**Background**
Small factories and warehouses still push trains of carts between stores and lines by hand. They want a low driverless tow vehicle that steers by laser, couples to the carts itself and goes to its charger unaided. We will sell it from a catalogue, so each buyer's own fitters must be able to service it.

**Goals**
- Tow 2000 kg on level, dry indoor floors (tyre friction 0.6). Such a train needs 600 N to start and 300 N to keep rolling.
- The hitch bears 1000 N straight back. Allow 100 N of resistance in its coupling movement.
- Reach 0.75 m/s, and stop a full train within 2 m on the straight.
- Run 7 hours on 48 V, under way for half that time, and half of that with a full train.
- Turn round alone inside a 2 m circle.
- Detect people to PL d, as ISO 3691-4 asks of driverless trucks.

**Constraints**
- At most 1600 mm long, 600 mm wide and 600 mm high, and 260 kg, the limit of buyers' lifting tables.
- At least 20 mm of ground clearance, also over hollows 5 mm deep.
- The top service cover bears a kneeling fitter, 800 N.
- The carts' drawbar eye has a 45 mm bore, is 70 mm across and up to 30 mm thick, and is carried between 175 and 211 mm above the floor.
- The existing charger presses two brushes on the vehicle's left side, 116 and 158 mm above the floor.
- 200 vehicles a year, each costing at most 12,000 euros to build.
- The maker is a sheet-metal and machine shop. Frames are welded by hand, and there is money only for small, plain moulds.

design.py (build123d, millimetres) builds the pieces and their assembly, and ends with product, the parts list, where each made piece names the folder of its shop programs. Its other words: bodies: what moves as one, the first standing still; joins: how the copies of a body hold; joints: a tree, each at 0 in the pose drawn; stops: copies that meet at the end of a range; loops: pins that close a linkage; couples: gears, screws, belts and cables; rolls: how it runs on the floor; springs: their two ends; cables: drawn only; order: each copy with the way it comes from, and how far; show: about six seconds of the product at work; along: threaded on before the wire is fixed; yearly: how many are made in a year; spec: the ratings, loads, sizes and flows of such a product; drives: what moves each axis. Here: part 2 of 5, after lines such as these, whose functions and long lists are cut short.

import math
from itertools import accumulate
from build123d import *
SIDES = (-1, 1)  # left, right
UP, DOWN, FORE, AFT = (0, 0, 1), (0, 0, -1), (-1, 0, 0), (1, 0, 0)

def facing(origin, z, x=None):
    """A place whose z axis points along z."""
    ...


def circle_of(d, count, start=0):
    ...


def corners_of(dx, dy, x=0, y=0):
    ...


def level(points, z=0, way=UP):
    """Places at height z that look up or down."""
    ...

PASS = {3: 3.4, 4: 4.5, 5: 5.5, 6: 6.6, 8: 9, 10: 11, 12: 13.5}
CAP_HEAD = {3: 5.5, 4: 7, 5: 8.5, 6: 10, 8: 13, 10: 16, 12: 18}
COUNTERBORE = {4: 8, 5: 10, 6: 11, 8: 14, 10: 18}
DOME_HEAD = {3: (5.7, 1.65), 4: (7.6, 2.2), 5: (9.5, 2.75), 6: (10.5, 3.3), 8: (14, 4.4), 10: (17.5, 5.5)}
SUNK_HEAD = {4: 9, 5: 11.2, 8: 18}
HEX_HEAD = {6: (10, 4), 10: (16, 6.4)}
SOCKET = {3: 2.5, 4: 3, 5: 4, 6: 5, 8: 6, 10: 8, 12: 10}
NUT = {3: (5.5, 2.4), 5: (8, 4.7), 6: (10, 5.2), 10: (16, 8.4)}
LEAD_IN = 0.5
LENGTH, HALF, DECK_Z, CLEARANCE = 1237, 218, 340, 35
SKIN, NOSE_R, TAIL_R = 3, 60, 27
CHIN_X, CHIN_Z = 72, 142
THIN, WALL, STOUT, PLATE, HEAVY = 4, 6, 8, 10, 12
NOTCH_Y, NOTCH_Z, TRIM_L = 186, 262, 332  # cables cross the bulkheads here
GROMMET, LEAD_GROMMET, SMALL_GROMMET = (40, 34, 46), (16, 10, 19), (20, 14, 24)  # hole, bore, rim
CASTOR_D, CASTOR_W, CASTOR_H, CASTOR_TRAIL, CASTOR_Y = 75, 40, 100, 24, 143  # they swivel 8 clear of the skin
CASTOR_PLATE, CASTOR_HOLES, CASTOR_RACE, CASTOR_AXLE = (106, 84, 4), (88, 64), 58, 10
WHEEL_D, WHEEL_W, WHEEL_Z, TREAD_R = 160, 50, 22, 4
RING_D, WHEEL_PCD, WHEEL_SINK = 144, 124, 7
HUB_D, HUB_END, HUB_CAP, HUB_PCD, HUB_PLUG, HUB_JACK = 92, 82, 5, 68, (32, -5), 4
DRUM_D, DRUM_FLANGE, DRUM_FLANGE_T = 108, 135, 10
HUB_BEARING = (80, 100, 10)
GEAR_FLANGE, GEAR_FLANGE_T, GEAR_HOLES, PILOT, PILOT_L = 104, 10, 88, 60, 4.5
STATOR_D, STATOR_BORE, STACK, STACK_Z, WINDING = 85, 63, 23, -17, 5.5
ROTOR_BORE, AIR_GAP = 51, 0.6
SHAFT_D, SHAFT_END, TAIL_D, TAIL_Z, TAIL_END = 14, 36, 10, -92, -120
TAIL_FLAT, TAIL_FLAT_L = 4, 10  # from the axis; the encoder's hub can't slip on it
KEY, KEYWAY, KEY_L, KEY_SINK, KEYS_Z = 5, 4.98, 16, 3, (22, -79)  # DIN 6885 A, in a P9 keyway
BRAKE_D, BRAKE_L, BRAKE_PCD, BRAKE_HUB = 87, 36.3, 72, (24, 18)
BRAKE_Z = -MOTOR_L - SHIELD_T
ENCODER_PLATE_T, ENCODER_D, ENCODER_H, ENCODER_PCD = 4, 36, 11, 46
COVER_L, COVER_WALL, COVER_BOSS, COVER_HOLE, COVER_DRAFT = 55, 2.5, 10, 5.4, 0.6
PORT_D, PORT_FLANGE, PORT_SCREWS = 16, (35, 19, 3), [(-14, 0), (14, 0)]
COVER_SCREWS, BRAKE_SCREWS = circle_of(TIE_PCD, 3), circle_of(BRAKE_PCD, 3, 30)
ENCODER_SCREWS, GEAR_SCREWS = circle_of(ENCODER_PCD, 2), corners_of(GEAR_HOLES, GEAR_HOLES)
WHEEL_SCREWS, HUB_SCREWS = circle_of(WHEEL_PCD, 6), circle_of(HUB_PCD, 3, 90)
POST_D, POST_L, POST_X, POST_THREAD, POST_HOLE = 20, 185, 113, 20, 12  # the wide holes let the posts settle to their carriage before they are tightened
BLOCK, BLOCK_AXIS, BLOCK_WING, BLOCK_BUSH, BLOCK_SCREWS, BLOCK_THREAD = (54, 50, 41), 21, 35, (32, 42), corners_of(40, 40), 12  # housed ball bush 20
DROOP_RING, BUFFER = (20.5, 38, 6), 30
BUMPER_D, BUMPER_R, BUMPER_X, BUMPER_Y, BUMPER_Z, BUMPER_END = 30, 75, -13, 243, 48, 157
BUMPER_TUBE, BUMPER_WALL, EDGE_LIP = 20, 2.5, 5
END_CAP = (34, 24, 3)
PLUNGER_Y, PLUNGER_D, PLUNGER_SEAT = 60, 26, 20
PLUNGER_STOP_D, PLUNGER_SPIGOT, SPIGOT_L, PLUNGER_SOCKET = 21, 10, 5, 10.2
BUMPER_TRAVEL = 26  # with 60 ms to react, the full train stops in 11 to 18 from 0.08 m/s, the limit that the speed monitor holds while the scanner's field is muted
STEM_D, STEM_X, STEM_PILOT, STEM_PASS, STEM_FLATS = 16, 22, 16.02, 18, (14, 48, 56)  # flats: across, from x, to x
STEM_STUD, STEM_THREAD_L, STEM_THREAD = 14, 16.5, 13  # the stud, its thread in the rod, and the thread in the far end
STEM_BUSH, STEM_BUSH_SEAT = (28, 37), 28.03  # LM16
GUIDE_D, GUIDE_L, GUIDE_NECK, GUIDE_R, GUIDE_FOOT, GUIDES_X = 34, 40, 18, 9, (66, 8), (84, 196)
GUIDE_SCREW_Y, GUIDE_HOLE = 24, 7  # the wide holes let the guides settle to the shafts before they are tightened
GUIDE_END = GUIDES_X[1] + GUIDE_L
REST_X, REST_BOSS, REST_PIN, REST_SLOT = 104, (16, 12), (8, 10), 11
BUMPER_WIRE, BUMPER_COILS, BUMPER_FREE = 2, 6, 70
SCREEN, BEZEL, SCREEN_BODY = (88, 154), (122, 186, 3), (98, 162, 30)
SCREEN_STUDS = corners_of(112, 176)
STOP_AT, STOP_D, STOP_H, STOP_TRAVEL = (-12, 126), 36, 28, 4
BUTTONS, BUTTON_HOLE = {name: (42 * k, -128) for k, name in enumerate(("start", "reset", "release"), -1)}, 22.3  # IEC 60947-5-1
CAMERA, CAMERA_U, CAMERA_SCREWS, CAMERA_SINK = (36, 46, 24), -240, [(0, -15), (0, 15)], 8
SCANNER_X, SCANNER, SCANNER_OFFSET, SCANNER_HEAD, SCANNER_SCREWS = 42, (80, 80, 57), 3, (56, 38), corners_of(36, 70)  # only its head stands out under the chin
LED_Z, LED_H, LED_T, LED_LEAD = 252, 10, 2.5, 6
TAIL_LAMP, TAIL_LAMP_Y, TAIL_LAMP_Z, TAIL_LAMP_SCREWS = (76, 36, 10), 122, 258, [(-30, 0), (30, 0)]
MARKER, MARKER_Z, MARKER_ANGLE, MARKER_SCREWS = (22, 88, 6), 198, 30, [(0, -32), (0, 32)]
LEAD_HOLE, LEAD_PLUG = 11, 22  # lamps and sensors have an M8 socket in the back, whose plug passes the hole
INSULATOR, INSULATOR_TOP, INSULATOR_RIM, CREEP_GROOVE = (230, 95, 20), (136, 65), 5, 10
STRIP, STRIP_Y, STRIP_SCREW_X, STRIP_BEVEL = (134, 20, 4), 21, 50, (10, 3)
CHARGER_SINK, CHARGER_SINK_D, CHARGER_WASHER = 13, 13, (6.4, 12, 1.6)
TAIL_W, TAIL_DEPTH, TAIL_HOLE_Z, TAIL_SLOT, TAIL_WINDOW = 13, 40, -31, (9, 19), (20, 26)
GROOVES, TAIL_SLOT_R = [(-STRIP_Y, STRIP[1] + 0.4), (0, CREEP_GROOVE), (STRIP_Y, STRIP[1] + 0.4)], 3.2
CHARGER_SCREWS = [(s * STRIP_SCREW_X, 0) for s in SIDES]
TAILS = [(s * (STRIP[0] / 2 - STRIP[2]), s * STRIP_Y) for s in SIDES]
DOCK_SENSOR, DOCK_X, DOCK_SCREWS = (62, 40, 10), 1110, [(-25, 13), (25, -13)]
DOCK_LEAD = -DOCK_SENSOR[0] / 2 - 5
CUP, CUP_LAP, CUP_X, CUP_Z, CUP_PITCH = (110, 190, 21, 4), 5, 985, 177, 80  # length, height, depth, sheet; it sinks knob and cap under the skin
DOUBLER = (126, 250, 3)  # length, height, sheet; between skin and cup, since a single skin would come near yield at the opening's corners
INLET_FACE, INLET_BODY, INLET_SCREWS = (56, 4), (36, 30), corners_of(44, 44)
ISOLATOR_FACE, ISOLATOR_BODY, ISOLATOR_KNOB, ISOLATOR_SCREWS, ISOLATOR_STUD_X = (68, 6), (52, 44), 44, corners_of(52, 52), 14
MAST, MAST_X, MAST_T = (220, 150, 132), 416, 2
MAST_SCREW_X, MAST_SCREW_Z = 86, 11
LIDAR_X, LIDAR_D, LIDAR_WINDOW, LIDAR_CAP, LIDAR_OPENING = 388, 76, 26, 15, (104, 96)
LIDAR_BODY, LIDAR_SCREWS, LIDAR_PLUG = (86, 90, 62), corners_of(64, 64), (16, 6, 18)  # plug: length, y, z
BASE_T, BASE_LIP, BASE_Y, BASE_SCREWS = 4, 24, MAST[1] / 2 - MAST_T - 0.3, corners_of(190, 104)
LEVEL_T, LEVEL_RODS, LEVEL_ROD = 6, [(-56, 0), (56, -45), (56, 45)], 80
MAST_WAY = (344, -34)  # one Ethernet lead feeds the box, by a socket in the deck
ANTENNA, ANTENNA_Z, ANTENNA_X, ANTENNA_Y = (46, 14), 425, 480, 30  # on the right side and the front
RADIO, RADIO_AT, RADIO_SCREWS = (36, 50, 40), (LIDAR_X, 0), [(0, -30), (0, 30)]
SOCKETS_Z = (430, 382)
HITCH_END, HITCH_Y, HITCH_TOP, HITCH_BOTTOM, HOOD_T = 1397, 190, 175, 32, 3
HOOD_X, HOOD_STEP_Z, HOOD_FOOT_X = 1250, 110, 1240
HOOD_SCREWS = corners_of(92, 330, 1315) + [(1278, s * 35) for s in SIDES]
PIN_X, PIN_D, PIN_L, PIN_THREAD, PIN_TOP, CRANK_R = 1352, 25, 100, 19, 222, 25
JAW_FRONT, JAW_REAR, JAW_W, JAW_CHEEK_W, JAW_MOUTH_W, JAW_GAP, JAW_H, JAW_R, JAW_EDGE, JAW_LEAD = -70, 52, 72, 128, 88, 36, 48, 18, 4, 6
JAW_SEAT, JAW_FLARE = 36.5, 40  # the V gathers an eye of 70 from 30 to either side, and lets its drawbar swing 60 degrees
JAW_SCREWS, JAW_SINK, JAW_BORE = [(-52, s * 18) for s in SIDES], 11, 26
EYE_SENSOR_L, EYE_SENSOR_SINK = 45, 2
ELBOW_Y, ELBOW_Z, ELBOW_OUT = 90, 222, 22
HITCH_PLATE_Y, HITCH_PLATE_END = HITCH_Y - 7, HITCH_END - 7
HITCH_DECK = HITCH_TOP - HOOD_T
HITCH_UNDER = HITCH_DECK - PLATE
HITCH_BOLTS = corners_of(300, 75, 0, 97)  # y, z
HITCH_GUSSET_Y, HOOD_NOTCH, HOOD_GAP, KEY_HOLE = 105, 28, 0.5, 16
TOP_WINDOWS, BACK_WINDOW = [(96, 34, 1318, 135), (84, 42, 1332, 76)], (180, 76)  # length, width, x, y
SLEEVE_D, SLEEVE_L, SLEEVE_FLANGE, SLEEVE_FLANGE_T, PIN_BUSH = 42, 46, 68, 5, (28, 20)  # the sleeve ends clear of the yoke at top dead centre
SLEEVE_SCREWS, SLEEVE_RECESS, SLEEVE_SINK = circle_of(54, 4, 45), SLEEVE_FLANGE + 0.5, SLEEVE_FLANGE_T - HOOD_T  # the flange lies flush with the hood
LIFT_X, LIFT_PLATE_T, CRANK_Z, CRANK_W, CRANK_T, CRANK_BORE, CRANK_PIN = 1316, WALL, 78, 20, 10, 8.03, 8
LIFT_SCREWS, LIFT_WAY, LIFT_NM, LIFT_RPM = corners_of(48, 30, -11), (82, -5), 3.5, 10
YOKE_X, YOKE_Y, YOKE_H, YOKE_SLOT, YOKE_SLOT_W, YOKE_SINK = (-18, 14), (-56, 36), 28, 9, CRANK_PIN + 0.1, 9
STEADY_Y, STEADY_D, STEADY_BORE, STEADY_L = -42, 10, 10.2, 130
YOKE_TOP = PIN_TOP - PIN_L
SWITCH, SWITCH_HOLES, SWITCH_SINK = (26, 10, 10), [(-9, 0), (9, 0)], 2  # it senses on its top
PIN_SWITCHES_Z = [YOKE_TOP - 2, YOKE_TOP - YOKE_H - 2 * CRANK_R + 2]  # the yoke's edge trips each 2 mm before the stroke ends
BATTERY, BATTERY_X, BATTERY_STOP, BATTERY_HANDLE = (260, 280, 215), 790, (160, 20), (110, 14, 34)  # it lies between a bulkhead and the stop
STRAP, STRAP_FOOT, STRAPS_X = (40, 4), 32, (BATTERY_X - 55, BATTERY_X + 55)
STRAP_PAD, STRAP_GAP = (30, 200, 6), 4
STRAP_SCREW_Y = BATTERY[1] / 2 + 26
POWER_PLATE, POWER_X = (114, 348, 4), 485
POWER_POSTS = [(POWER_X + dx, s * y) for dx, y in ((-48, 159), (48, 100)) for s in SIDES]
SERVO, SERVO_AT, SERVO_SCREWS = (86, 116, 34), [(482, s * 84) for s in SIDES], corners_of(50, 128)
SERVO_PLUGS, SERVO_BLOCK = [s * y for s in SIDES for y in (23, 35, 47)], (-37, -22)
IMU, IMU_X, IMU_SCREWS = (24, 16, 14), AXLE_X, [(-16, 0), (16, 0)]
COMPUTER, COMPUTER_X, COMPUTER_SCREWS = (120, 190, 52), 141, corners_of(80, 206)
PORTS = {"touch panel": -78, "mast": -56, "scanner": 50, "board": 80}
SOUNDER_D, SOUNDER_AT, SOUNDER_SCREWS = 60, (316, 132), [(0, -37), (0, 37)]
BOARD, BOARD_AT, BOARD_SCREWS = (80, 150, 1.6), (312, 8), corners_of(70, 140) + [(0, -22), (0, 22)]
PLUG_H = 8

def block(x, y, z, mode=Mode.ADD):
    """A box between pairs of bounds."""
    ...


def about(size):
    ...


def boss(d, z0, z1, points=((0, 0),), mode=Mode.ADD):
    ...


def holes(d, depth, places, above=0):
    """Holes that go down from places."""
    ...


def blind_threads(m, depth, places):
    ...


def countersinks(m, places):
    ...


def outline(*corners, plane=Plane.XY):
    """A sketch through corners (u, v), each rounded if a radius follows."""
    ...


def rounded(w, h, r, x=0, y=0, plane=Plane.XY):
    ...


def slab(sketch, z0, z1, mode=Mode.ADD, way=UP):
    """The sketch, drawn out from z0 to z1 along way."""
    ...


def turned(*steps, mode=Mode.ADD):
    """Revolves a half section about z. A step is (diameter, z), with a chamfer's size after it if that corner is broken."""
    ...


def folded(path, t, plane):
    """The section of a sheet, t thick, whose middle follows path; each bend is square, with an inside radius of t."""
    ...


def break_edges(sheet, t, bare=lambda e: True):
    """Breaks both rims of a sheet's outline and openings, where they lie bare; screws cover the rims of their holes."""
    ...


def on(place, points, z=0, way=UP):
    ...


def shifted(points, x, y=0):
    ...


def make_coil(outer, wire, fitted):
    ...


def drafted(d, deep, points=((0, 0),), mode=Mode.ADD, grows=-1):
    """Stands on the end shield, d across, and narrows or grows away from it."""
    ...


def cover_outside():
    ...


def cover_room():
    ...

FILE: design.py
def make_motor_cover():
    outside, room = cover_outside(), cover_room()
    with BuildPart() as cover:
        add(outside)
        add(room, mode=Mode.SUBTRACT)
        drafted(COVER_HOLE, COVER_L, COVER_SCREWS, Mode.SUBTRACT)
    return cover.part


# ---------------------------------------------------------------- bumper

RESTS = [facing((REST_X, s * (BUMPER_Y - BUMPER_TUBE / 2), 0), (0, -s, 0)) for s in SIDES]


def hoop_path(end):
    with BuildLine(mode=Mode.PRIVATE) as path:
        FilletPolyline((end, -BUMPER_Y), (BUMPER_X, -BUMPER_Y), (BUMPER_X, BUMPER_Y), (end, BUMPER_Y), radius=BUMPER_R)
    return path.line


def make_bumper_hoop():
    path = hoop_path(BUMPER_END)
    with BuildPart() as hoop:
        with BuildSketch(Plane((BUMPER_END, -BUMPER_Y, 0), z_dir=AFT)):
            Circle(BUMPER_TUBE / 2)
            Circle(BUMPER_TUBE / 2 - BUMPER_WALL, mode=Mode.SUBTRACT)
        sweep(path=path)
        holes(PLUNGER_SOCKET, BUMPER_TUBE / 2, [facing((BUMPER_X + BUMPER_TUBE / 2, s * PLUNGER_Y, 0), AFT) for s in SIDES])
        holes(PLUNGER_SOCKET, BUMPER_TUBE / 2, RESTS)
    return hoop.part


def make_safety_edge():
    """Bought to length; open toward the body, it is clipped and glued on the hoop from cap to cap."""
    end = BUMPER_END + END_CAP[2] - END_CAP[1]
    path = hoop_path(end)
    with BuildPart() as edge:
        with BuildSketch(Plane((end, -BUMPER_Y, 0), x_dir=(0, 1, 0), z_dir=AFT)):
            Circle(BUMPER_D / 2)
            Circle(BUMPER_TUBE / 2, mode=Mode.SUBTRACT)
            with Locations((EDGE_LIP + BUMPER_D / 2, 0)):
                Rectangle(BUMPER_D, BUMPER_D, mode=Mode.SUBTRACT)
        sweep(path=path)
    return edge.part


def make_bumper_rod():
    """z is the vehicle's x. It is bored and tapped for the shaft after welding; the sleeve behind the spring seat ends the travel against the front wall."""
    tube, stop = BUMPER_X + BUMPER_TUBE / 2, CHIN_X - BUMPER_TRAVEL
    with BuildPart() as rod:
        turned((0, tube - SPIGOT_L), (PLUNGER_SPIGOT, tube - SPIGOT_L, LEAD_IN), (PLUNGER_SPIGOT, tube), (PLUNGER_D, tube, 1), (PLUNGER_D, PLUNGER_SEAT),
               (PLUNGER_STOP_D, PLUNGER_SEAT), (PLUNGER_STOP_D, stop), (0, stop))
        holes(STEM_PILOT, stop - STEM_X, level([(0, 0)], stop))
        blind_threads(10, STEM_THREAD_L, level([(0, 0)], STEM_X))
    return rod.part


def make_arm_boss():
    """Welded in the hoop's arm; pushed from the side, it leans on the skin."""
    d, high = REST_BOSS
    with BuildPart() as stub:
        turned((6, -SPIGOT_L), (PLUNGER_SPIGOT, -SPIGOT_L, LEAD_IN), (PLUNGER_SPIGOT, 0), (d, 0), (d, high, LEAD_IN), (6, high))
    return stub.part


GUIDE_TOP = CASTOR_H - BUMPER_Z
GUIDE_FEET = [facing((k * GUIDE_SCREW_Y, GUIDE_TOP, GUIDE_L / 2), (0, 1, 0)) for k in SIDES]


def make_bumper_guide():
    """Hangs under the front deck; z runs along the shaft, and the ball bush is bonded in against a shoulder."""
    (w, t), neck = GUIDE_FOOT, GUIDE_NECK / 2
    with BuildPart() as guide:
        with BuildSketch() as section:
            Circle(GUIDE_D / 2)
            with Locations((0, GUIDE_TOP / 2)):
                Rectangle(GUIDE_NECK, GUIDE_TOP)
            with Locations((0, GUIDE_TOP - t / 2)):
                Rectangle(w, t)
            fillet([v for v in section.vertices() if abs(abs(v.X) - neck) < 0.01 and v.Y < GUIDE_TOP - 1], GUIDE_R)
        extrude(amount=GUIDE_L)
        turned((0, 0), (STEM_BUSH_SEAT + 2 * LEAD_IN, 0), (STEM_BUSH_SEAT, LEAD_IN), (STEM_BUSH_SEAT, STEM_BUSH[1]), (0, STEM_BUSH[1]), mode=Mode.SUBTRACT)
        holes(STEM_D + 1, GUIDE_L, level([(0, 0)], GUIDE_L))
        holes(GUIDE_HOLE, t, GUIDE_FEET)
    return guide.part


def make_bumper_spring():
    return make_coil(PLUNGER_D, BUMPER_WIRE, CHIN_X - PLUNGER_SEAT)


# ---------------------------------------------------------------- charging plate

STRIP_SCREWS = [(s * STRIP_SCREW_X, k * STRIP_Y) for k in (1, -1) for s in SIDES]


def make_charging_insulator():
    """The charger presses its brushes on once the vehicle stands, and the ramps fend them off before; the middle groove lengthens the creepage path."""
    l, w, h = INSULATOR
    with BuildPart() as insulator:
        slab(outline((-l / 2, 0), (l / 2, 0), (l / 2, INSULATOR_RIM), (INSULATOR_TOP[0] / 2, h), (-INSULATOR_TOP[0] / 2, h), (-l / 2, INSULATOR_RIM), plane=Plane.XZ), *about(w), way=(0, 1, 0))
        slab(outline((-w / 2, 0), (w / 2, 0), (w / 2, INSULATOR_RIM), (INSULATOR_TOP[1] / 2, h), (-INSULATOR_TOP[1] / 2, h), (-w / 2, INSULATOR_RIM), plane=Plane.YZ), *about(l), Mode.INTERSECT, AFT)
        for y, wide in GROOVES:
            block(about(l), (y - wide / 2, y + wide / 2), (h - STRIP[2], h), Mode.SUBTRACT)
        for x, y in TAILS:
            slab(rounded(*TAIL_SLOT, TAIL_SLOT_R, x, y), 0, h, Mode.SUBTRACT)
        holes(4, h, level(STRIP_SCREWS, h))
        holes(PASS[6], h, level(CHARGER_SCREWS, h))
        holes(CHARGER_SINK_D, CHARGER_SINK, level(CHARGER_SCREWS, h))
    return insulator.part


def make_contact_strip():
    l, w, t = STRIP
    top = INSULATOR[2]
    with BuildPart() as strip:
        slab(folded([(-l / 2, top - t / 2), (l / 2 - t / 2, top - t / 2), (l / 2 - t / 2, -TAIL_DEPTH)], t, Plane.XZ), *about(w), way=(0, 1, 0))
        for s in SIDES:  # the tail is narrower, to pass its slot
            block((l / 2 - 2 * t - 0.5, l), (s * TAIL_W / 2, s * w), (-TAIL_DEPTH, top), Mode.SUBTRACT)
        slab(outline((-l / 2, top - STRIP_BEVEL[1]), (STRIP_BEVEL[0] - l / 2, top), (-l / 2, top), plane=Plane.XZ), *about(w), Mode.SUBTRACT, (0, 1, 0))  # a brush rides up here
        holes(PASS[4], t, level(CHARGER_SCREWS, top))
        countersinks(4, level(CHARGER_SCREWS, top))
        holes(PASS[5], t, [facing((l / 2, 0, TAIL_HOLE_Z), AFT)])
    return strip.part


# ---------------------------------------------------------------- lidar box

def hood(x, y, z, t, ends, gap=0.2):
    """A top with its sides and the named ends (-1 front, 1 rear) bent down; the sides lap the ends at the corners."""
    r, mid, relief = 2 * t, z[1] - t / 2, t / 2
    block((x[0] + r * (-1 in ends), x[1] - r), about(2 * (y - r)), (z[1] - t, z[1]))
    section = folded([(-y + t / 2, z[0]), (-y + t / 2, mid), (y - t / 2, mid), (y - t / 2, z[0])], t, Plane.YZ)
    slab(section, x[0] + (r + relief) * (-1 in ends), x[1] - r - relief, way=AFT)
    for s in SIDES:
        block(x, (s * (y - t), s * y), (z[0], z[1] - r))
    for e in ends:
        wall = x[e > 0] - e * t / 2
        slab(folded([(wall - e * 4 * t, mid), (wall, mid), (wall, z[0])], t, Plane.XZ), *about(2 * (y - r - relief)), way=(0, 1, 0))
        block((wall - t / 2, wall + t / 2), about(2 * (y - t - gap)), (z[0], z[1] - r))


def mast_screws(y):
    return [facing((k * MAST_SCREW_X, s * y, MAST_SCREW_Z), (0, s, 0)) for s in SIDES for k in SIDES]


SOCKETS = [facing((MAST[0] / 2, 0, z - DECK_Z), AFT, (0, 1, 0)) for z in SOCKETS_Z]
ANTENNAS = [facing((ANTENNA_X - MAST_X, MAST[1] / 2, ANTENNA_Z - DECK_Z), (0, 1, 0), AFT), facing((-MAST[0] / 2, ANTENNA_Y, ANTENNA_Z - DECK_Z), FORE, (0, 1, 0))]


def make_lidar_box():
    l, w, h = MAST
    with BuildPart() as box:
        hood(about(l), w / 2, (0.5, h), MAST_T, SIDES)
        slab(rounded(*LIDAR_OPENING, 3, LIDAR_X - MAST_X), h - MAST_T, h, Mode.SUBTRACT)
        holes(PASS[4], MAST_T, mast_screws(w / 2))
        holes(BUTTON_HOLE, MAST_T, SOCKETS)
        holes(16.3, MAST_T, ANTENNAS)
    return box.part


def make_lidar_base():
    mid = BASE_Y - BASE_T / 2
    with BuildPart() as base:
        slab(folded([(-mid, BASE_LIP), (-mid, BASE_T / 2), (mid, BASE_T / 2), (mid, BASE_LIP)], BASE_T, Plane.YZ), *about(MAST[0] - 10), way=AFT)
        holes(4, BASE_T, mast_screws(BASE_Y))
        holes(PASS[4], BASE_T, level(BASE_SCREWS, BASE_T))
        holes(PASS[6], BASE_T, level(shifted(LEVEL_RODS, LIDAR_X - MAST_X), BASE_T))
        holes(3, BASE_T, level(shifted(RADIO_SCREWS, RADIO_AT[0] - MAST_X, RADIO_AT[1]), BASE_T))
        holes(34, BASE_T, level(shifted([MAST_WAY], -MAST_X), BASE_T))
    return base.part


def make_levelling_plate():
    with BuildPart() as plate:
        slab(rounded(2 * LEVEL_RODS[1][0] + 20, 2 * LEVEL_RODS[2][1] + 20, 8), 0, LEVEL_T)
        holes(PASS[6], LEVEL_T, level(LEVEL_RODS, LEVEL_T))
        holes(PASS[5], LEVEL_T, level(LIDAR_SCREWS, LEVEL_T))
    return plate.part


# ---------------------------------------------------------------- hitch

def jaw_mouth():
    """A round seat about the pin, and two flanks that flare from it toward the tail."""
    flare = math.radians(JAW_FLARE)
    tip, end = -JAW_SEAT / math.sin(flare), JAW_REAR + 12
    return outline((tip, 0, JAW_SEAT), *[(end, s * (end - tip) * math.tan(flare)) for s in SIDES])


EYE_SENSOR = facing((JAW_FRONT, 0, JAW_GAP / 2), FORE, (0, 1, 0))


def make_hitch_jaw():
    """Its cheeks centre the drawbar's eye over the pin; its roof takes the top of the pin, so that the eye can't ride off."""
    half = [(JAW_FRONT, JAW_W / 2, JAW_R), (0, JAW_CHEEK_W / 2, JAW_R), (JAW_REAR, JAW_MOUTH_W / 2, JAW_R)]
    with BuildPart() as jaw:
        slab(outline(*[(x, -y, r) for x, y, r in half], *half[::-1]), 0, JAW_H)
        fillet(jaw.edges().group_by(Axis.Z)[-1], JAW_EDGE)
        slab(jaw_mouth(), 0, JAW_GAP, Mode.SUBTRACT)
        slab(outline((JAW_REAR, JAW_GAP), (JAW_REAR, JAW_GAP + JAW_LEAD), (JAW_REAR - JAW_LEAD, JAW_GAP), plane=Plane.XZ), *about(JAW_CHEEK_W), Mode.SUBTRACT, (0, 1, 0))
        holes(JAW_BORE, JAW_H, level([(0, 0)], JAW_H))
        holes(PASS[10], JAW_H, level(JAW_SCREWS, JAW_H))
        holes(COUNTERBORE[10], JAW_SINK, level(JAW_SCREWS, JAW_H))
        holes(12, -JAW_FRONT - JAW_SEAT + 2, [EYE_SENSOR])  # M12 x 1
    return jaw.part


def hand_key(y):
    """In line with the hitch motor's worm: a socket turns it from the right side, and lowers the pin without power."""
    return [facing((LIFT_X - LIFT_BOX_H / 2, y, CRANK_Z), (0, 1, 0))]


HITCH_WAY_AT = (LENGTH + ELBOW_OUT + 4, ELBOW_Y)


def make_hitch_hood(brushed=True):
    with BuildPart() as cover:
        hood((HOOD_X, HITCH_END), HITCH_Y, (HITCH_BOTTOM, HITCH_TOP), HOOD_T, [1], HOOD_GAP)
        for s in SIDES:
            block((HOOD_FOOT_X, HOOD_X), (s * (HITCH_Y - HOOD_T), s * HITCH_Y), (HITCH_BOTTOM, HOOD_STEP_Z))
        holes(SLEEVE_FLANGE + 1, HOOD_T, level([(PIN_X, 0)], HITCH_TOP))
        holes(PASS[10], HOOD_T, level(shifted(JAW_SCREWS, PIN_X), HITCH_TOP))
        holes(KEY_HOLE, HOOD_T, hand_key(HITCH_Y))
        holes(PASS[6], HOOD_T, level(HOOD_SCREWS, HITCH_TOP))
        notch = rounded(2 * (HITCH_WAY_AT[0] - HOOD_X) + HOOD_NOTCH, HOOD_NOTCH, HOOD_NOTCH / 2 - 1, HOOD_X, ELBOW_Y)  # lifts off past the cables
        slab(notch, HITCH_DECK, HITCH_TOP, Mode.SUBTRACT)
        if brushed:
            break_edges(cover, HOOD_T, lambda e: e.length > 3 * HOOD_T or e.geom_type == GeomType.CIRCLE)  # all but the roots of the corners' reliefs
    return cover.part


def make_hitch_back(brushed=True):
    with BuildPart() as back:
        block((0, WALL), about(2 * HITCH_PLATE_Y), (CLEARANCE, HITCH_UNDER))
        slab(rounded(*BACK_WINDOW, 12, 0, (CLEARANCE + HITCH_UNDER) / 2, Plane.YZ), 0, WALL, Mode.SUBTRACT, AFT)
        holes(PASS[12], WALL, [facing((0, y, z), FORE) for y, z in HITCH_BOLTS])
        if brushed:
            break_edges(back, WALL)
    return back.part


def make_hitch_top():
    with BuildPart() as top:
        block((LENGTH, HITCH_PLATE_END), about(2 * HITCH_PLATE_Y), (0, PLATE))
        for l, w, x, y in TOP_WINDOWS:
            for s in SIDES:
                slab(rounded(l, w, 10, x, s * y), 0, PLATE, Mode.SUBTRACT)
        holes(SLEEVE_D, PLATE, level([(PIN_X, 0)], PLATE))
        holes(SLEEVE_RECESS, SLEEVE_SINK, level([(PIN_X, 0)], PLATE))
        holes(5, PLATE, level(shifted(SLEEVE_SCREWS, PIN_X), PLATE))
        holes(10, PLATE, level(shifted(JAW_SCREWS, PIN_X), PLATE))
        holes(6, PLATE, level(HOOD_SCREWS, PLATE))
        holes(STEADY_D, PLATE, level([(PIN_X, STEADY_Y)], PLATE))
        holes(SMALL_GROMMET[0], PLATE, level([HITCH_WAY_AT], PLATE))
    return top.part


def make_hitch_gusset():
    front, rear = LENGTH + WALL, HITCH_PLATE_END - 8
    with BuildPart() as gusset:
        slab(outline((front, CLEARANCE), (LIFT_X + 20, CLEARANCE), (rear, HITCH_UNDER - 30), (rear, HITCH_UNDER), (front, HITCH_UNDER), plane=Plane.XZ), *about(WALL), way=(0, 1, 0))
        holes(KEY_HOLE, WALL, hand_key(WALL / 2))
    return gusset.part


PIN_SWITCHES = [(-STEADY_Y, CRANK_Z - z) for z in PIN_SWITCHES_Z]


def make_lift_plate():
    with BuildPart() as plate:
        block(about(2 * HITCH_GUSSET_Y), (CRANK_Z - HITCH_UNDER, CRANK_Z - CLEARANCE - 5), (0, LIFT_PLATE_T))
        holes(LIFT_BOSS + 1, LIFT_PLATE_T, level([(0, 0)], LIFT_PLATE_T))
        holes(LEAD_GROMMET[0], LIFT_PLATE_T, level([LIFT_WAY], LIFT_PLATE_T))
        holes(PASS[4], LIFT_PLATE_T, level(LIFT_SCREWS, LIFT_PLATE_T))
        countersinks(4, level(LIFT_SCREWS, LIFT_PLATE_T))
        holes(3, LIFT_PLATE_T, level([p for at in PIN_SWITCHES for p in shifted(SWITCH_HOLES, *at)], LIFT_PLATE_T))
    return plate.part


def make_pin_sleeve():
    d, bore = SLEEVE_D - 0.05, PIN_BUSH[0]
    with BuildPart() as sleeve:
        turned((bore, -SLEEVE_L, LEAD_IN), (d, -SLEEVE_L, 1), (d, 0), (SLEEVE_FLANGE, 0), (SLEEVE_FLANGE, SLEEVE_FLANGE_T, 1), (bore, SLEEVE_FLANGE_T, LEAD_IN))
        holes(PASS[5], SLEEVE_FLANGE_T, level(SLEEVE_SCREWS, SLEEVE_FLANGE_T))
        countersinks(5, level(SLEEVE_SCREWS, SLEEVE_FLANGE_T))
    return sleeve.part


def make_hitch_pin():
    d = PIN_D - 0.06
    with BuildPart() as pin:
        turned((0, 0), (d, 0, 1), (d, PIN_L, 4), (0, PIN_L))
        blind_threads(8, PIN_THREAD, level([(0, 0)], 0, DOWN))
    return pin.part


YOKE_SLOT_Z = CRANK_Z + CRANK_R - YOKE_TOP


def make_yoke():
    with BuildPart() as yoke:
        block(YOKE_X, YOKE_Y, (-YOKE_H, 0))
        block((YOKE_X[0], YOKE_X[0] + YOKE_SLOT), YOKE_Y, tuple(YOKE_SLOT_Z + v for v in about(YOKE_SLOT_W)), Mode.SUBTRACT)
        holes(PASS[8], YOKE_H, level([(0, 0)]))
        holes(COUNTERBORE[8], YOKE_SINK, level([(0, 0)], -YOKE_H, DOWN))
        holes(STEADY_BORE, YOKE_H, level([(0, STEADY_Y)]))
    return yoke.part


CRANK_SET = facing((CRANK_W / 2, 0, CRANK_T / 2), AFT)


def make_crank():
    with BuildPart() as crank:
        with BuildSketch():
            with Locations((0, -CRANK_R / 2 + 1)):
                RectangleRounded(CRANK_W, CRANK_R + CRANK_W + 2, 4)
        extrude(amount=CRANK_T)
        holes(CRANK_BORE, CRANK_T, level([(0, 0)], CRANK_T))
        holes(CRANK_PIN, CRANK_T, level([(0, -CRANK_R)], CRANK_T))
        holes(5, CRANK_W / 2, [CRANK_SET])
    return crank.part


# ---------------------------------------------------------------- electrics

def make_battery_strap():
    w, t = STRAP
    y, top = BATTERY[1] / 2 + 1 + t / 2, BATTERY[2] + STRAP_GAP + t / 2
    with BuildPart() as strap:
        slab(folded([(-y - STRAP_FOOT, t / 2), (-y, t / 2), (-y, top), (y, top), (y, t / 2), (y + STRAP_FOOT, t / 2)], t, Plane.YZ), *about(w), way=AFT)
        holes(PASS[6], t, level([(0, s * STRAP_SCREW_Y) for s in SIDES], t))
    return strap.part


def make_skin_doubler():
    """Has the same opening as the skin."""
    l, w, t = DOUBLER
    with BuildPart() as doubler:
        slab(rounded(l, w, 12), 0, t)
        slab(rounded(CUP[0] - 2 * CUP_LAP, CUP[1] - 2 * CUP_LAP, 6), 0, t, Mode.SUBTRACT)
    return doubler.part


def cup_places():
    """Isolator and charging socket, on the cup's back."""
    return [Pos(0, k * CUP_PITCH / 2, CUP[2]) for k in SIDES]


def make_isolator_cup():
    l, w, deep, t = CUP
    with BuildPart() as cup:
        hood(about(l), w / 2, (0, deep), t, SIDES)
        for place, (d, _), screws in zip(cup_places(), (ISOLATOR_BODY, INLET_BODY), (ISOLATOR_SCREWS, INLET_SCREWS)):
            holes(d + 2, t, [place])
            holes(4, t, on(place, screws))
    return cup.part

def make_power_plate():
    l, w, t = POWER_PLATE
    with BuildPart() as plate:
        slab(rounded(l, w, 5, POWER_X), 0, t)
        holes(PASS[5], t, level(POWER_POSTS, t))
        holes(4, t, level([p for at in SERVO_AT for p in shifted(SERVO_SCREWS, *at)], t))
        holes(3, t, level(shifted(IMU_SCREWS, IMU_X), t))
    return plate.part


def make_control_board():
    with BuildPart() as board:
        block(about(BOARD[0]), about(BOARD[1]), (0, BOARD[2]))
        holes(3.2, BOARD[2], level(BOARD_SCREWS, BOARD[2]))
    return board.part


# ---------------------------------------------------------------- bought: fasteners

def hexagon(across, z0, z1, mode=Mode.ADD):
    with BuildSketch() as shape:
        RegularPolygon(across / 2, 6, major_radius=False)
    slab(shape.sketch, z0, z1, mode)


def make_cap_screw(m, length):  # ISO 4762
    with BuildPart() as screw:
        turned((0, -length), (m, -length, m / 10), (m, 0), (CAP_HEAD[m], 0), (CAP_HEAD[m], m, m / 10), (0, m))
        hexagon(SOCKET[m], 0.45 * m, m, Mode.SUBTRACT)
    return screw.part


def make_button_screw(m, length):  # ISO 7380
    d, h = DOME_HEAD[m]
    with BuildPart() as screw:
        with BuildSketch(Plane.XZ):
            with BuildLine():
                Polyline((0.24 * d, h), (0, h), (0, -length), (0.4 * m, -length), (m / 2, m / 10 - length), (m / 2, 0), (d / 2, 0), (d / 2, 0.15 * h))
                RadiusArc((0.24 * d, h), (d / 2, 0.15 * h), 0.55 * d)
            make_face()
        revolve(axis=Axis.Z)
        hexagon(0.62 * m, 0.35 * h, h, Mode.SUBTRACT)
    return screw.part


def make_sunk_screw(m, length):  # ISO 10642
    with BuildPart() as screw:
        turned((0, -length), (m, -length, m / 10), (m, (m - SUNK_HEAD[m]) / 2), (SUNK_HEAD[m], 0), (0, 0))
        hexagon(0.62 * m, -0.4 * m, 0, Mode.SUBTRACT)
    return screw.part


def make_hex_screw(m, length):  # ISO 4017
    with BuildPart() as screw:
        turned((0, -length), (m, -length, m / 10), (m, 0), (0, 0))
        hexagon(HEX_HEAD[m][0], 0, HEX_HEAD[m][1])
    return screw.part


def make_nut(m, across=None, high=None):  # ISO 4032, unless sizes are given
    across, high = across or NUT[m][0], high or NUT[m][1]
    with BuildPart() as nut:
        hexagon(across, 0, high)
        boss(m, 0, high, mode=Mode.SUBTRACT)
    return nut.part


def make_lock_nut(m):  # ISO 7040
    across, high = NUT[m]
    with BuildPart() as nut:
        hexagon(across, 0, high)
        boss(0.94 * across, high, high + 0.3 * m)
        boss(m, 0, 2 * high, mode=Mode.SUBTRACT)
    return nut.part


def make_stud(m, length):  # DIN 976
    with BuildPart() as stud:
        turned((0, -length), (m, -length, 0.6), (m, 0), (0, 0))
    return stud.part


def make_shoulder_screw():  # ISO 7379
    d, length = REST_PIN
    with BuildPart() as screw:
        turned((0, -11), (6, -11, 0.6), (6, -2.6), (4.6, -2.6), (4.6, 0), (d, 0), (d, length), (13, length), (13, length + 5.5, 0.6), (0, length + 5.5))
        hexagon(4, length + 2.2, length + 5.5, Mode.SUBTRACT)
    return screw.part


def make_clinch_nut():
    with BuildPart() as nut:
        turned((6, -0.9), (8.7, -0.9), (8.7, 0), (11, 0), (11, 4), (6, 4))
    return nut.part


def make_ring(bore, outside, high):
    with BuildPart() as ring:
        boss(outside, 0, high)
        boss(bore, 0, high, mode=Mode.SUBTRACT)
    return ring.part


def make_pin(d, z0, z1):
    with BuildPart() as pin:
        turned((0, z0), (d, z0, d / 10), (d, z1, d / 10), (0, z1))
    return pin.part


def make_guide_block():
    """z = 0 is its seat; the post runs along y."""
    (w, l, h), (bush, bush_l) = BLOCK, BLOCK_BUSH
    half = [(w / 2, 0), (w / 2, BLOCK_WING), (0.45 * bush, BLOCK_WING), (0.35 * bush, h)]
    with BuildPart() as housing:
        slab(outline(*half, *[(-x, z) for x, z in half[::-1]], plane=Plane.XZ), *about(l), way=(0, 1, 0))
        ends = [facing((0, s * l / 2, BLOCK_AXIS), (0, s, 0)) for s in SIDES]
        holes(bush, (l - bush_l) / 2, ends)
        holes(POST_D + 0.04, l, ends[:1])
        holes(5.2, h, level(BLOCK_SCREWS, h))
        holes(6, BLOCK_THREAD, level(BLOCK_SCREWS, 0, DOWN))
    return housing.part


def make_guide_post():
    with BuildPart() as post:
        turned((0, 0), (POST_D, 0, 1), (POST_D, POST_L, 1), (0, POST_L))
        blind_threads(10, POST_THREAD, level([(0, 0)], POST_L) + level([(0, 0)], 0, DOWN))
    return post.part


def make_bumper_shaft():
    """z is the vehicle's x; a spanner holds it by its flats."""
    across, *flats = STEM_FLATS
    with BuildPart() as shaft:
        turned((0, STEM_X - STEM_STUD), (10, STEM_X - STEM_STUD, 1), (10, STEM_X - 3), (7.7, STEM_X - 3), (7.7, STEM_X), (STEM_D, STEM_X, LEAD_IN), (STEM_D, GUIDE_END, 1), (0, GUIDE_END))
        for s in SIDES:
            block((s * across / 2, s * STEM_D), about(STEM_D), flats, Mode.SUBTRACT)
        blind_threads(6, STEM_THREAD, level([(0, 0)], GUIDE_END))
    return shaft.part


def make_bumper_bush():
    (d, length), bore = STEM_BUSH, STEM_D + 0.04
    grooves = [[(d, z), (d - 1, z), (d - 1, z + 1.6), (d, z + 1.6)] for z in (5.25, length - 6.85)]
    with BuildPart() as bush:
        turned((bore, 0), (d, 0, LEAD_IN), *grooves[0], *grooves[1], (d, length, LEAD_IN), (bore, length))
    return bush.part


def make_buffer():
    with BuildPart() as buffer:
        boss(BUFFER, 0, BUFFER)
        boss(8, -STOUT, 0)
    return buffer.part


def make_grommet(size, t):
    hole, bore, rim = size
    lip, edge = 2.2, 1
    with BuildPart() as grommet:
        turned((bore, lip, edge), (rim, lip, edge), (rim, 0), (hole, 0), (hole, -t), (rim, -t), (rim, -t - lip, edge), (bore, -t - lip, edge))
    return grommet.part


def make_strap_pad():
    """Drawn at its free thickness, hanging from the strap."""
    with BuildPart() as pad:
        block(about(STRAP_PAD[0]), about(STRAP_PAD[1]), (-STRAP_PAD[2], 0))
    return pad.part


def make_edge_trim():
    with BuildPart() as trim:
        slab(rounded(WALL + 4, 14, 3, WALL / 2, -4, Plane.XZ), *about(TRIM_L), way=(0, 1, 0))
        block((0, WALL), about(TRIM_L), (-12, 0), Mode.SUBTRACT)
    return trim.part


def make_motor_socket():
    """Pushed straight into the housing, on its gasket; the motor's leads plug into its back. Drawn with its plug on."""
    l, w, t = PORT_FLANGE
    with BuildPart() as socket:
        slab(rounded(l, w, 4), 0, t)
        turned((0, -7), (PORT_D - 0.2, -7, LEAD_IN), (PORT_D - 0.2, 0), (15, 0), (15, 6.5), (21, 6.5), (21, 16, 1), (17, 16), (17, 25, 2), (0, 25))
        holes(PASS[3], t, level(PORT_SCREWS, t))
    return socket.part


def make_end_cap():
    d, length, end = END_CAP
    with BuildPart() as cap:
        boss(d, end - length, end)
        fillet(cap.edges().sort_by(Axis.Z)[-1], 4)
        boss(BUMPER_TUBE, end - length, 0, mode=Mode.SUBTRACT)
    return cap.part


# ---------------------------------------------------------------- bought: castor

CASTOR_AXLE_AT = facing((CASTOR_TRAIL, 0, CASTOR_D / 2 - CASTOR_H), (0, -1, 0), AFT)
CASTOR_CROWN, CASTOR_LEG = -14, 3


def make_castor_plate():
    l, w, t = CASTOR_PLATE
    with BuildPart() as plate:
        slab(rounded(l, w, 8), -t, 0)
        holes(PASS[8], t, level(corners_of(*CASTOR_HOLES)))
        turned((0, -t), (CASTOR_RACE - 10, -t), (CASTOR_RACE - 4, -9), (12, -9), (12, CASTOR_CROWN - 3.2), (18, CASTOR_CROWN - 3.2), (15, CASTOR_CROWN - 6), (0, CASTOR_CROWN - 6))
    return plate.part


def make_castor_fork():
    inside, axle = CASTOR_W + 4, CASTOR_D / 2 - CASTOR_H
    with BuildPart() as fork:
        with BuildSketch(Plane.XZ):
            with Locations((CASTOR_TRAIL, axle)):
                Circle(13)
            with Locations((0, CASTOR_CROWN - 4)):
                Rectangle(CASTOR_RACE, 8)
            make_hull()
        extrude(amount=inside / 2 + CASTOR_LEG, both=True)
        block(about(2 * CASTOR_D), about(inside), (-CASTOR_H, CASTOR_CROWN - CASTOR_LEG), Mode.SUBTRACT)
        turned((12.2, CASTOR_CROWN), (CASTOR_RACE, CASTOR_CROWN), (CASTOR_RACE - 4, -9.1), (12.2, -9.1))
        holes(12.2, CASTOR_LEG, level([(0, 0)], CASTOR_CROWN))
        with Locations(CASTOR_AXLE_AT):
            Cylinder(CASTOR_AXLE / 2, inside)
            with Locations(*[(0, 0, s * (inside / 2 + CASTOR_LEG + 2)) for s in SIDES]):
                Cylinder(8, 4)
    return fork.part


def make_castor_wheel():
    with BuildPart() as wheel:
        boss(CASTOR_D, *about(CASTOR_W))
        fillet(wheel.edges().filter_by(GeomType.CIRCLE), 5)
        for s in SIDES:
            boss(CASTOR_D - 22, s * CASTOR_W / 2, s * (CASTOR_W / 2 - 5), mode=Mode.SUBTRACT)
        boss(26, *about(CASTOR_W + 3.6))
        boss(CASTOR_AXLE + 0.1, *about(2 * CASTOR_W), mode=Mode.SUBTRACT)
    return wheel.part


# ---------------------------------------------------------------- bought: gearbox, wheel, motor kit, brake, encoder

SUN_D, SUN_START, DRUM_ROOM = 28, 9, 76
HUB_BEARINGS_Z = (WHEEL_Z + 6, WHEEL_Z + 34)


def keyway(z0, z1):
    block(about(KEY), (0, SHAFT_D / 2 + 2.3), (z0, z1), Mode.SUBTRACT)


def make_gearbox_carrier():
    face = PLATE + GEAR_FLANGE_T
    with BuildPart() as carrier:
        slab(rounded(GEAR_FLANGE, GEAR_FLANGE, 6), PLATE, face)
        turned((0, PLATE - PILOT_L), (PILOT - 0.04, PLATE - PILOT_L, LEAD_IN), (PILOT - 0.04, face), (HUB_BEARING[0], face), (HUB_BEARING[0], DRUM_ROOM - 4), (0, DRUM_ROOM - 4))
        boss(SUN_D + 0.1, SUN_START - 0.2, DRUM_ROOM, mode=Mode.SUBTRACT)
        boss(SUN_D - 6, 0, SUN_START, mode=Mode.SUBTRACT)
        holes(8, GEAR_FLANGE_T, level(GEAR_SCREWS, face))
    return carrier.part


def make_gearbox_drum():
    seat, face, race = WHEEL_Z + DRUM_FLANGE_T, WHEEL_Z + WHEEL_W, HUB_BEARINGS_Z[1] + HUB_BEARING[2]
    bore = HUB_BEARING[1] + 0.1
    with BuildPart() as drum:
        turned((bore, WHEEL_Z), (DRUM_FLANGE, WHEEL_Z), (DRUM_FLANGE, seat), (DRUM_D, seat), (DRUM_D, face + 1, 1), (HUB_D, face + 1), (HUB_D, HUB_END), (SUN_D + 1, HUB_END),
               (SUN_D + 1, DRUM_ROOM), (HUB_BEARING[0] + 2, DRUM_ROOM), (HUB_BEARING[0] + 2, race + 0.1), (bore, race + 0.1))
        holes(6, DRUM_FLANGE_T, level(WHEEL_SCREWS, seat))
        holes(5, HUB_END - DRUM_ROOM, level(HUB_SCREWS, HUB_END))
    return drum.part


def make_gearbox_seal():
    """Sits on the carrier; its lip is drawn at its free size, which the drum's bore presses in."""
    bore, outside, _ = HUB_BEARING
    with BuildPart() as seal:
        turned((bore, 0), (outside + 2.4, 0), (outside + 2.4, 1.5), (outside - 2, 5), (bore, 5))
    return seal.part


def make_gearbox_cap():
    top = HUB_END + HUB_CAP
    with BuildPart() as cap:
        turned((0, HUB_END), (HUB_D, HUB_END), (HUB_D, top, 2), (0, top))
        holes(PASS[5], HUB_CAP, level(HUB_SCREWS, top))
        holes(COUNTERBORE[5], 3, level(HUB_SCREWS, top))
        holes(HUB_JACK, HUB_CAP, level(circle_of(HUB_PCD, 3, 30), top))  # for screws that jack it off
        holes(13, 1.5, level([HUB_PLUG], top))
        boss(11, top - 1.5, top, [HUB_PLUG])  # grease plug
    return cap.part


def make_gearbox_sun():
    """Only the cap holds it on the motor's shaft: drawn out by an M6 screw, it frees the wheel from the brake, and a dead vehicle can be pushed."""
    end = HUB_END - 0.5
    with BuildPart() as sun:
        turned((SHAFT_D, SUN_START, LEAD_IN), (SUN_D, SUN_START), (SUN_D, end, 1), (0, end), (0, SHAFT_END + 2), (SHAFT_D, SHAFT_END + 2))
        keyway(0, SHAFT_END + 2)
        blind_threads(6, 12, level([(0, 0)], end))
    return sun.part


def make_wheel_ring():
    bore, skirt, seat, face = DRUM_D + 0.1, DRUM_FLANGE + 1, WHEEL_Z + DRUM_FLANGE_T, WHEEL_Z + WHEEL_W
    with BuildPart() as ring:
        turned((skirt, WHEEL_Z, LEAD_IN), (RING_D, WHEEL_Z), (RING_D, face), (bore, face, LEAD_IN), (bore, seat, LEAD_IN), (skirt, seat))
        holes(PASS[6], face - seat, level(WHEEL_SCREWS, face))
        holes(COUNTERBORE[6], WHEEL_SINK, level(WHEEL_SCREWS, face))
    return ring.part


def make_tread():
    """Polyurethane of 93 Shore A, cast onto the ring and ground by the wheel's maker."""
    with BuildPart() as tread:
        boss(WHEEL_D, WHEEL_Z, WHEEL_Z + WHEEL_W)
        fillet(tread.edges().filter_by(GeomType.CIRCLE), TREAD_R)
        boss(RING_D, WHEEL_Z, WHEEL_Z + WHEEL_W, mode=Mode.SUBTRACT)
    return tread.part


def make_stator():
    with BuildPart() as stack:
        boss(STATOR_D, STACK_Z - STACK, STACK_Z)
        boss(STATOR_BORE, STACK_Z - STACK, STACK_Z, mode=Mode.SUBTRACT)
        with Locations((0, 0, STACK_Z - STACK / 2)), PolarLocations(STATOR_BORE / 2, 18):
            Box(2.4, 1.2, STACK, mode=Mode.SUBTRACT)
    return stack.part


def make_windings():
    with BuildPart() as windings:
        for z, way in ((STACK_Z, 1), (STACK_Z - STACK, -1)):
            turned((STATOR_BORE + 2.6, z), (STATOR_D - 4.4, z), (STATOR_D - 4.4, z + way * WINDING, 1.6), (STATOR_BORE + 2.6, z + way * WINDING, 1.6))
    return windings.part


def make_rotor():
    d = STATOR_BORE - 2 * AIR_GAP
    with BuildPart() as rotor:
        boss(d, STACK_Z - STACK - 2, STACK_Z + 2)
        boss(ROTOR_BORE, STACK_Z - STACK - 2, STACK_Z + 2, mode=Mode.SUBTRACT)
        with Locations((0, 0, STACK_Z - STACK / 2)), PolarLocations(d / 2, 20):
            Box(6, 0.5, STACK + 4, mode=Mode.SUBTRACT)
    return rotor.part


def make_brake():
    disc, plate = BRAKE_Z - 6, BRAKE_Z - 11
    with BuildPart() as brake:
        turned((BRAKE_HUB[0] + 1, plate - 0.2), (BRAKE_D, plate - 0.2), (BRAKE_D, BRAKE_Z - BRAKE_L, 1), (BRAKE_HUB[0] + 1, BRAKE_Z - BRAKE_L))
        turned((BRAKE_HUB[0] + 1, disc - 0.1), (BRAKE_D - 1, disc - 0.1), (BRAKE_D - 1, plate), (BRAKE_HUB[0] + 1, plate))
        boss(8, plate - 1, BRAKE_Z, BRAKE_SCREWS)
        holes(4.3, BRAKE_L, level(BRAKE_SCREWS, BRAKE_Z))
    return brake.part


def make_brake_disc():
    with BuildPart() as disc:
        boss(BRAKE_PCD - 10, BRAKE_Z - 6, BRAKE_Z - 0.1)
        boss(BRAKE_HUB[0], BRAKE_Z - BRAKE_HUB[1], BRAKE_Z - 0.1)
        boss(SHAFT_D, BRAKE_Z - BRAKE_HUB[1], BRAKE_Z, mode=Mode.SUBTRACT)
        keyway(BRAKE_Z - BRAKE_HUB[1], BRAKE_Z)
    return disc.part


def make_encoder():
    """Open at the back for the shaft. The kit's cone centres it on the shaft before its screws are tightened, and the kit's gauge sets the disc's gap."""
    with BuildPart() as encoder:
        boss(ENCODER_D, -ENCODER_H, 0)
        slab(rounded(ENCODER_PCD + 8, 9, 4), -3, 0)
        boss(ENCODER_D - 6, 1 - ENCODER_H, -1, mode=Mode.SUBTRACT)
        boss(TAIL_D + 2, -ENCODER_H, 0, mode=Mode.SUBTRACT)
        holes(PASS[3], 3, level(ENCODER_SCREWS))
    return encoder.part


def make_encoder_disc():
    bore = TAIL_D + 0.04
    with BuildPart() as disc:
        turned((bore, -1.5), (16, -1.5), (16, -6), (ENCODER_D - 7, -6), (ENCODER_D - 7, -7), (16, -7), (16, -9.5), (bore, -9.5))
        block(about(TAIL_D - 2), (TAIL_FLAT + 0.02, bore / 2 + 1), (-9.5, -1.5))
    return disc.part


# ---------------------------------------------------------------- bought: controls, sensors, lamps, switchgear

def make_case(size, screws, m, r=2, sink=0):
    """A plain housing with screw holes right through it."""
    with BuildPart() as case:
        slab(rounded(*size[:2], r), 0, size[2])
        fillet(case.edges().group_by(Axis.Z)[-1], min(r, size[2]) / 3)
        holes(PASS[m], size[2], level(screws, size[2]))
        if sink:
            holes(DOME_HEAD[m][0] + 1, sink, level(screws, size[2]))
    return case.part


def lead_plug(at=(0, 0)):
    """The socket in a device's back, with its plug on."""
    boss(LEAD_HOLE - 1, -LEAD_PLUG, 0, [at])


def make_tail_lamp():
    with BuildPart() as lamp:
        add(make_case(TAIL_LAMP, TAIL_LAMP_SCREWS, 3, 12, 3))
        lead_plug()
    return lamp.part


def make_flanged(size, screws, m, fins=0):
    """A housing on a 2 mm foot that takes the screws."""
    l, w, h = size
    with BuildPart() as case:
        slab(rounded(l, w, 3), 0, h)
        slab(rounded(max(l, 2 * max(x for x, _ in screws) + 3 * m), max(w, 2 * max(y for _, y in screws) + 3 * m), 3), 0, 2)
        holes(PASS[m], 2, level(screws, 2))
        if fins:
            with Locations((0, 0, h)), GridLocations(0, w / (fins + 1), 1, fins):
                Box(l, w / (fins + 1) / 2, h / 3, mode=Mode.SUBTRACT)
    return case.part


def make_servo_drive():
    """Motor, brake, encoder and control plug into its front; supply, link and safety inputs into the block on top."""
    l, w, h = SERVO
    with BuildPart() as drive:
        add(make_flanged(SERVO, SERVO_SCREWS, 4, 9))
        for y in SERVO_PLUGS:
            block((-l / 2 - PLUG_H, -l / 2), (y - 5.5, y + 5.5), (h / 2 - 7, h / 2 + 7))
        block(SERVO_BLOCK, about(w - 20), (h / 2, h + 16))
    return drive.part


def make_computer():
    l, w, h = COMPUTER
    with BuildPart() as computer:
        add(make_flanged(COMPUTER, COMPUTER_SCREWS, 4, 14))
        for y in PORTS.values():
            block((l / 2, l / 2 + PLUG_H), (y - 7, y + 7), (h / 2 - 7, h / 2 + 5))
    return computer.part


def make_docking_sensor():
    with BuildPart() as sensor:
        add(make_case(DOCK_SENSOR, DOCK_SCREWS, 3, 3, 3))
        slab(rounded(LEAD_HOLE + 5, LEAD_HOLE + 2, 4, DOCK_LEAD + 1), 0, 6)  # its socket points into the skin here
        lead_plug(at=(DOCK_LEAD, 0))
    return sensor.part


def make_marker():
    """Its back is hollowed to the tail's corner."""
    w, l, t = MARKER
    with BuildPart() as marker:
        slab(rounded(w, l, 8), -t / 2, t)
        fillet(marker.edges().group_by(Axis.Z)[-1], 2)
        with Locations(facing((0, 0, -TAIL_R), (0, 1, 0))):
            Cylinder(TAIL_R, l, mode=Mode.SUBTRACT)
        holes(PASS[3], 2 * t, level(MARKER_SCREWS, t))
        holes(6.7, 2, level(MARKER_SCREWS, t))
    return marker.part


def make_led_strip():
    with BuildPart() as strip:
        with BuildSketch(Plane.XZ):
            with Locations((NOSE_R + LED_T / 2, 0)):
                Rectangle(LED_T, LED_H)
        revolve(axis=Axis.Z, revolution_arc=83)
        block((NOSE_R, NOSE_R + LED_T), (-LED_LEAD - 3.5, 0), about(LED_H))
        with Locations(facing((NOSE_R - LEAD_PLUG / 2, -LED_LEAD, 0), AFT)):
            Cylinder((LEAD_HOLE - 1) / 2, LEAD_PLUG)
    return strip.part


def make_bezel():
    with BuildPart() as bezel:
        slab(rounded(*BEZEL[:2], 4), 0, BEZEL[2])
        chamfer(bezel.edges().group_by(Axis.Z)[-1], 1)
        slab(rounded(*SCREEN_BODY[:2], 2), -SCREEN_BODY[2], 0)
        block(about(SCREEN[0]), about(SCREEN[1]), (1, BEZEL[2]), Mode.SUBTRACT)
        boss(3, -8, 0, SCREEN_STUDS)
    return bezel.part


def make_screen():
    with BuildPart() as glass:
        block(about(SCREEN[0]), about(SCREEN[1]), (1, BEZEL[2] - 0.5))
    return glass.part


def make_stop_body():
    with BuildPart() as body:
        turned((0, -19), (22, -19), (22, 0), (29.5, 0), (29.5, 6, 1), (18.2, 6), (18.2, -2), (0, -2))
        block(about(15), about(15), (-47, -19))  # two NC contacts
    return body.part


def make_stop_head():
    skirt = 6 + STOP_TRAVEL
    with BuildPart() as head:
        turned((0, skirt - 7), (18, skirt - 7), (18, skirt), (28, skirt), (30, STOP_H - 8), (STOP_D, STOP_H - 5), (STOP_D, STOP_H - 1, 0.8), (STOP_D - 10, STOP_H), (0, STOP_H))
    return head.part


def make_camera():
    l, w, h = CAMERA
    with BuildPart() as camera:
        slab(outline((-l / 2, 0), (l / 2, 0), (l / 2, h - 8, 3), (l / 2 - 6, h, 3), (-l / 2, h, 2), plane=Plane.XZ), *about(w), way=(0, 1, 0))
        holes(14, 2, [facing((-l / 2, s * 10, h / 2), FORE) for s in SIDES])
        for s in SIDES:
            block((-l / 2 + 6, l / 2 - 8), (s * w / 2, s * (w / 2 - 1)), (4, h - 5), Mode.SUBTRACT)
        holes(PASS[4], h, level(CAMERA_SCREWS, h))
        holes(COUNTERBORE[4], CAMERA_SINK, level(CAMERA_SCREWS, h))
        lead_plug()
    return camera.part


def make_scanner():
    """Hangs head down; z = 0 lies on the chin."""
    (l, w, h), (d, drop) = SCANNER, SCANNER_HEAD
    with BuildPart() as scanner:
        slab(rounded(l, w, 4, SCANNER_OFFSET), 0, h)
        turned((0, 0), (d, 0), (d, -8), (d - 8, -drop, 3), (0, -drop))
        holes(4, 10, level(SCANNER_SCREWS, 0, DOWN))
    return scanner.part


def make_antenna():
    d, h = ANTENNA
    with BuildPart() as antenna:
        boss(d, 0, h)
        fillet(antenna.edges().sort_by(Axis.Z)[-1], 8)
        boss(16, -12, 0)
    return antenna.part


def make_eye_sensor():
    tip = JAW_FRONT + JAW_SEAT + EYE_SENSOR_SINK
    with BuildPart() as sensor:
        turned((0, tip), (12, tip, LEAD_IN), (12, tip + EYE_SENSOR_L, 1), (0, tip + EYE_SENSOR_L))
    return sensor.part


def make_lidar_body():
    l, w, h = LIDAR_BODY
    with BuildPart() as body:
        slab(rounded(l, w, 4), 0, h)
        holes(5, 12, level(LIDAR_SCREWS, 0, DOWN))
        with Locations(facing(((l + LIDAR_PLUG[0]) / 2, *LIDAR_PLUG[1:]), AFT)):
            Cylinder(7, LIDAR_PLUG[0])  # M12 plug
    return body.part


def make_lidar_window():
    with BuildPart() as window:
        turned((0, 0), (LIDAR_D, 0), (LIDAR_D - 2, LIDAR_WINDOW), (0, LIDAR_WINDOW))
    return window.part


def make_lidar_cap():
    with BuildPart() as cap:
        boss(LIDAR_D, 0, LIDAR_CAP)
        fillet(cap.edges().sort_by(Axis.Z)[-1], 5)
    return cap.part


def make_service_socket():
    """With its screw cap on, and the cap's tether."""
    with BuildPart() as socket:
        turned((0, -20), (22, -20), (22, 0), (32, 0), (32, 4, 1), (26, 4), (26, 6), (29, 6), (29, 17, 3), (10, 17), (10, 21, 1), (0, 21))
        slab(outline((17, 2), (20, 2), (30, -22), (28, -23), plane=Plane.ZY), *about(6), way=AFT)
    return socket.part


def make_deck_socket():
    with BuildPart() as socket:
        turned((0, -20), (22, -20), (22, 0), (32, 0), (32, 4, 1), (22, 4), (22, 12, 1), (0, 12))
    return socket.part


def plug_key(mode):
    block(about(3), (0, 8), (4, 8), mode)


def make_hitch_socket():
    with BuildPart() as socket:
        hexagon(24, 0, 4)
        boss(16, -10, 0)
        boss(12, 4, 8)
        plug_key(Mode.ADD)
    return socket.part


def make_elbow():
    """The hitch's angled plug."""
    drop = ELBOW_Z - HITCH_TOP - 5
    with BuildPart() as elbow:
        with BuildLine() as path:
            FilletPolyline((0, 0, 4), (0, 0, ELBOW_OUT + 4), (0, -drop, ELBOW_OUT + 4), radius=18)
        with BuildSketch(Plane.XY.offset(4)):
            Circle(11)
            Circle(6, mode=Mode.SUBTRACT)
        sweep(path=path.line)
        plug_key(Mode.SUBTRACT)
    return elbow.part


def make_sounder():
    with BuildPart() as sounder:
        turned((0, 0), (SOUNDER_D, 0), (SOUNDER_D, 36, 2), (SOUNDER_D - 10, 36), (14, 28), (0, 28))
        slab(rounded(14, SOUNDER_D + 28, 6), 0, 2)
        holes(PASS[4], 2, level(SOUNDER_SCREWS, 2))
    return sounder.part


def make_isolator():
    (side, t), (d, deep) = ISOLATOR_FACE, ISOLATOR_BODY
    studs = [(s * ISOLATOR_STUD_X, 0) for s in SIDES]
    with BuildPart() as body:
        slab(rounded(side, side, 8), 0, t)
        fillet(body.edges().group_by(Axis.Z)[-1], 1.5)
        turned((0, 0), (d, 0), (d, 8 - deep), (d - 1, 8 - deep), (d - 1, 5 - deep), (d, 5 - deep), (d, -deep, LEAD_IN), (0, -deep))
        boss(16, -deep - 12, -deep, studs)  # lugs between nuts
        boss(8, -deep - 16, -deep, studs)
        holes(12.1, 20, level([(0, 0)], t))
        boss(18, t - 20, t - 15.7, mode=Mode.SUBTRACT)
        holes(PASS[4], t, level(ISOLATOR_SCREWS, t))
    return body.part


def make_isolator_knob():
    foot = ISOLATOR_FACE[1] + 0.2
    with BuildPart() as knob:
        turned((0, foot - 20), (17, foot - 20), (17, foot - 16), (12, foot - 16), (12, foot), (ISOLATOR_KNOB, foot), (ISOLATOR_KNOB, foot + 4, 1), (0, foot + 4))
        slab(rounded(10, ISOLATOR_KNOB - 4, 4), foot, foot + 15)
        fillet(knob.edges().group_by(Axis.Z)[-1], 2)
    return knob.part


def make_isolator_cover():
    """Clips over the studs; the cables leave by a slot in its top."""
    d, deep = ISOLATOR_BODY
    with BuildPart() as cover:
        turned((d - 1, 5 - deep), (d - 1, 6 - deep), (d, 8 - deep), (d + 4, 8 - deep), (d + 4, -deep - 22, 2), (0, -deep - 22), (0, -deep - 20), (d, -deep - 20), (d, 5 - deep))
        block(about(2 * ISOLATOR_STUD_X + 10), (-d, 0), (-deep - 11, 8 - deep), Mode.SUBTRACT)
    return cover.part


def make_inlet():
    """With its cap on."""
    (side, t), (d, deep) = INLET_FACE, INLET_BODY
    with BuildPart() as inlet:
        slab(rounded(side, side, 6), 0, t)
        turned((0, -deep), (d, -deep, 2), (d, t), (d + 4, t), (d + 4, t + 14, 2), (0, t + 14))
        holes(PASS[4], t, level(INLET_SCREWS, t))
    return inlet.part


BATTERY_PLUG, BATTERY_CAN = (100, 100, 30, 60, 16), (-100, 52, 14)  # x, y, then sizes or height
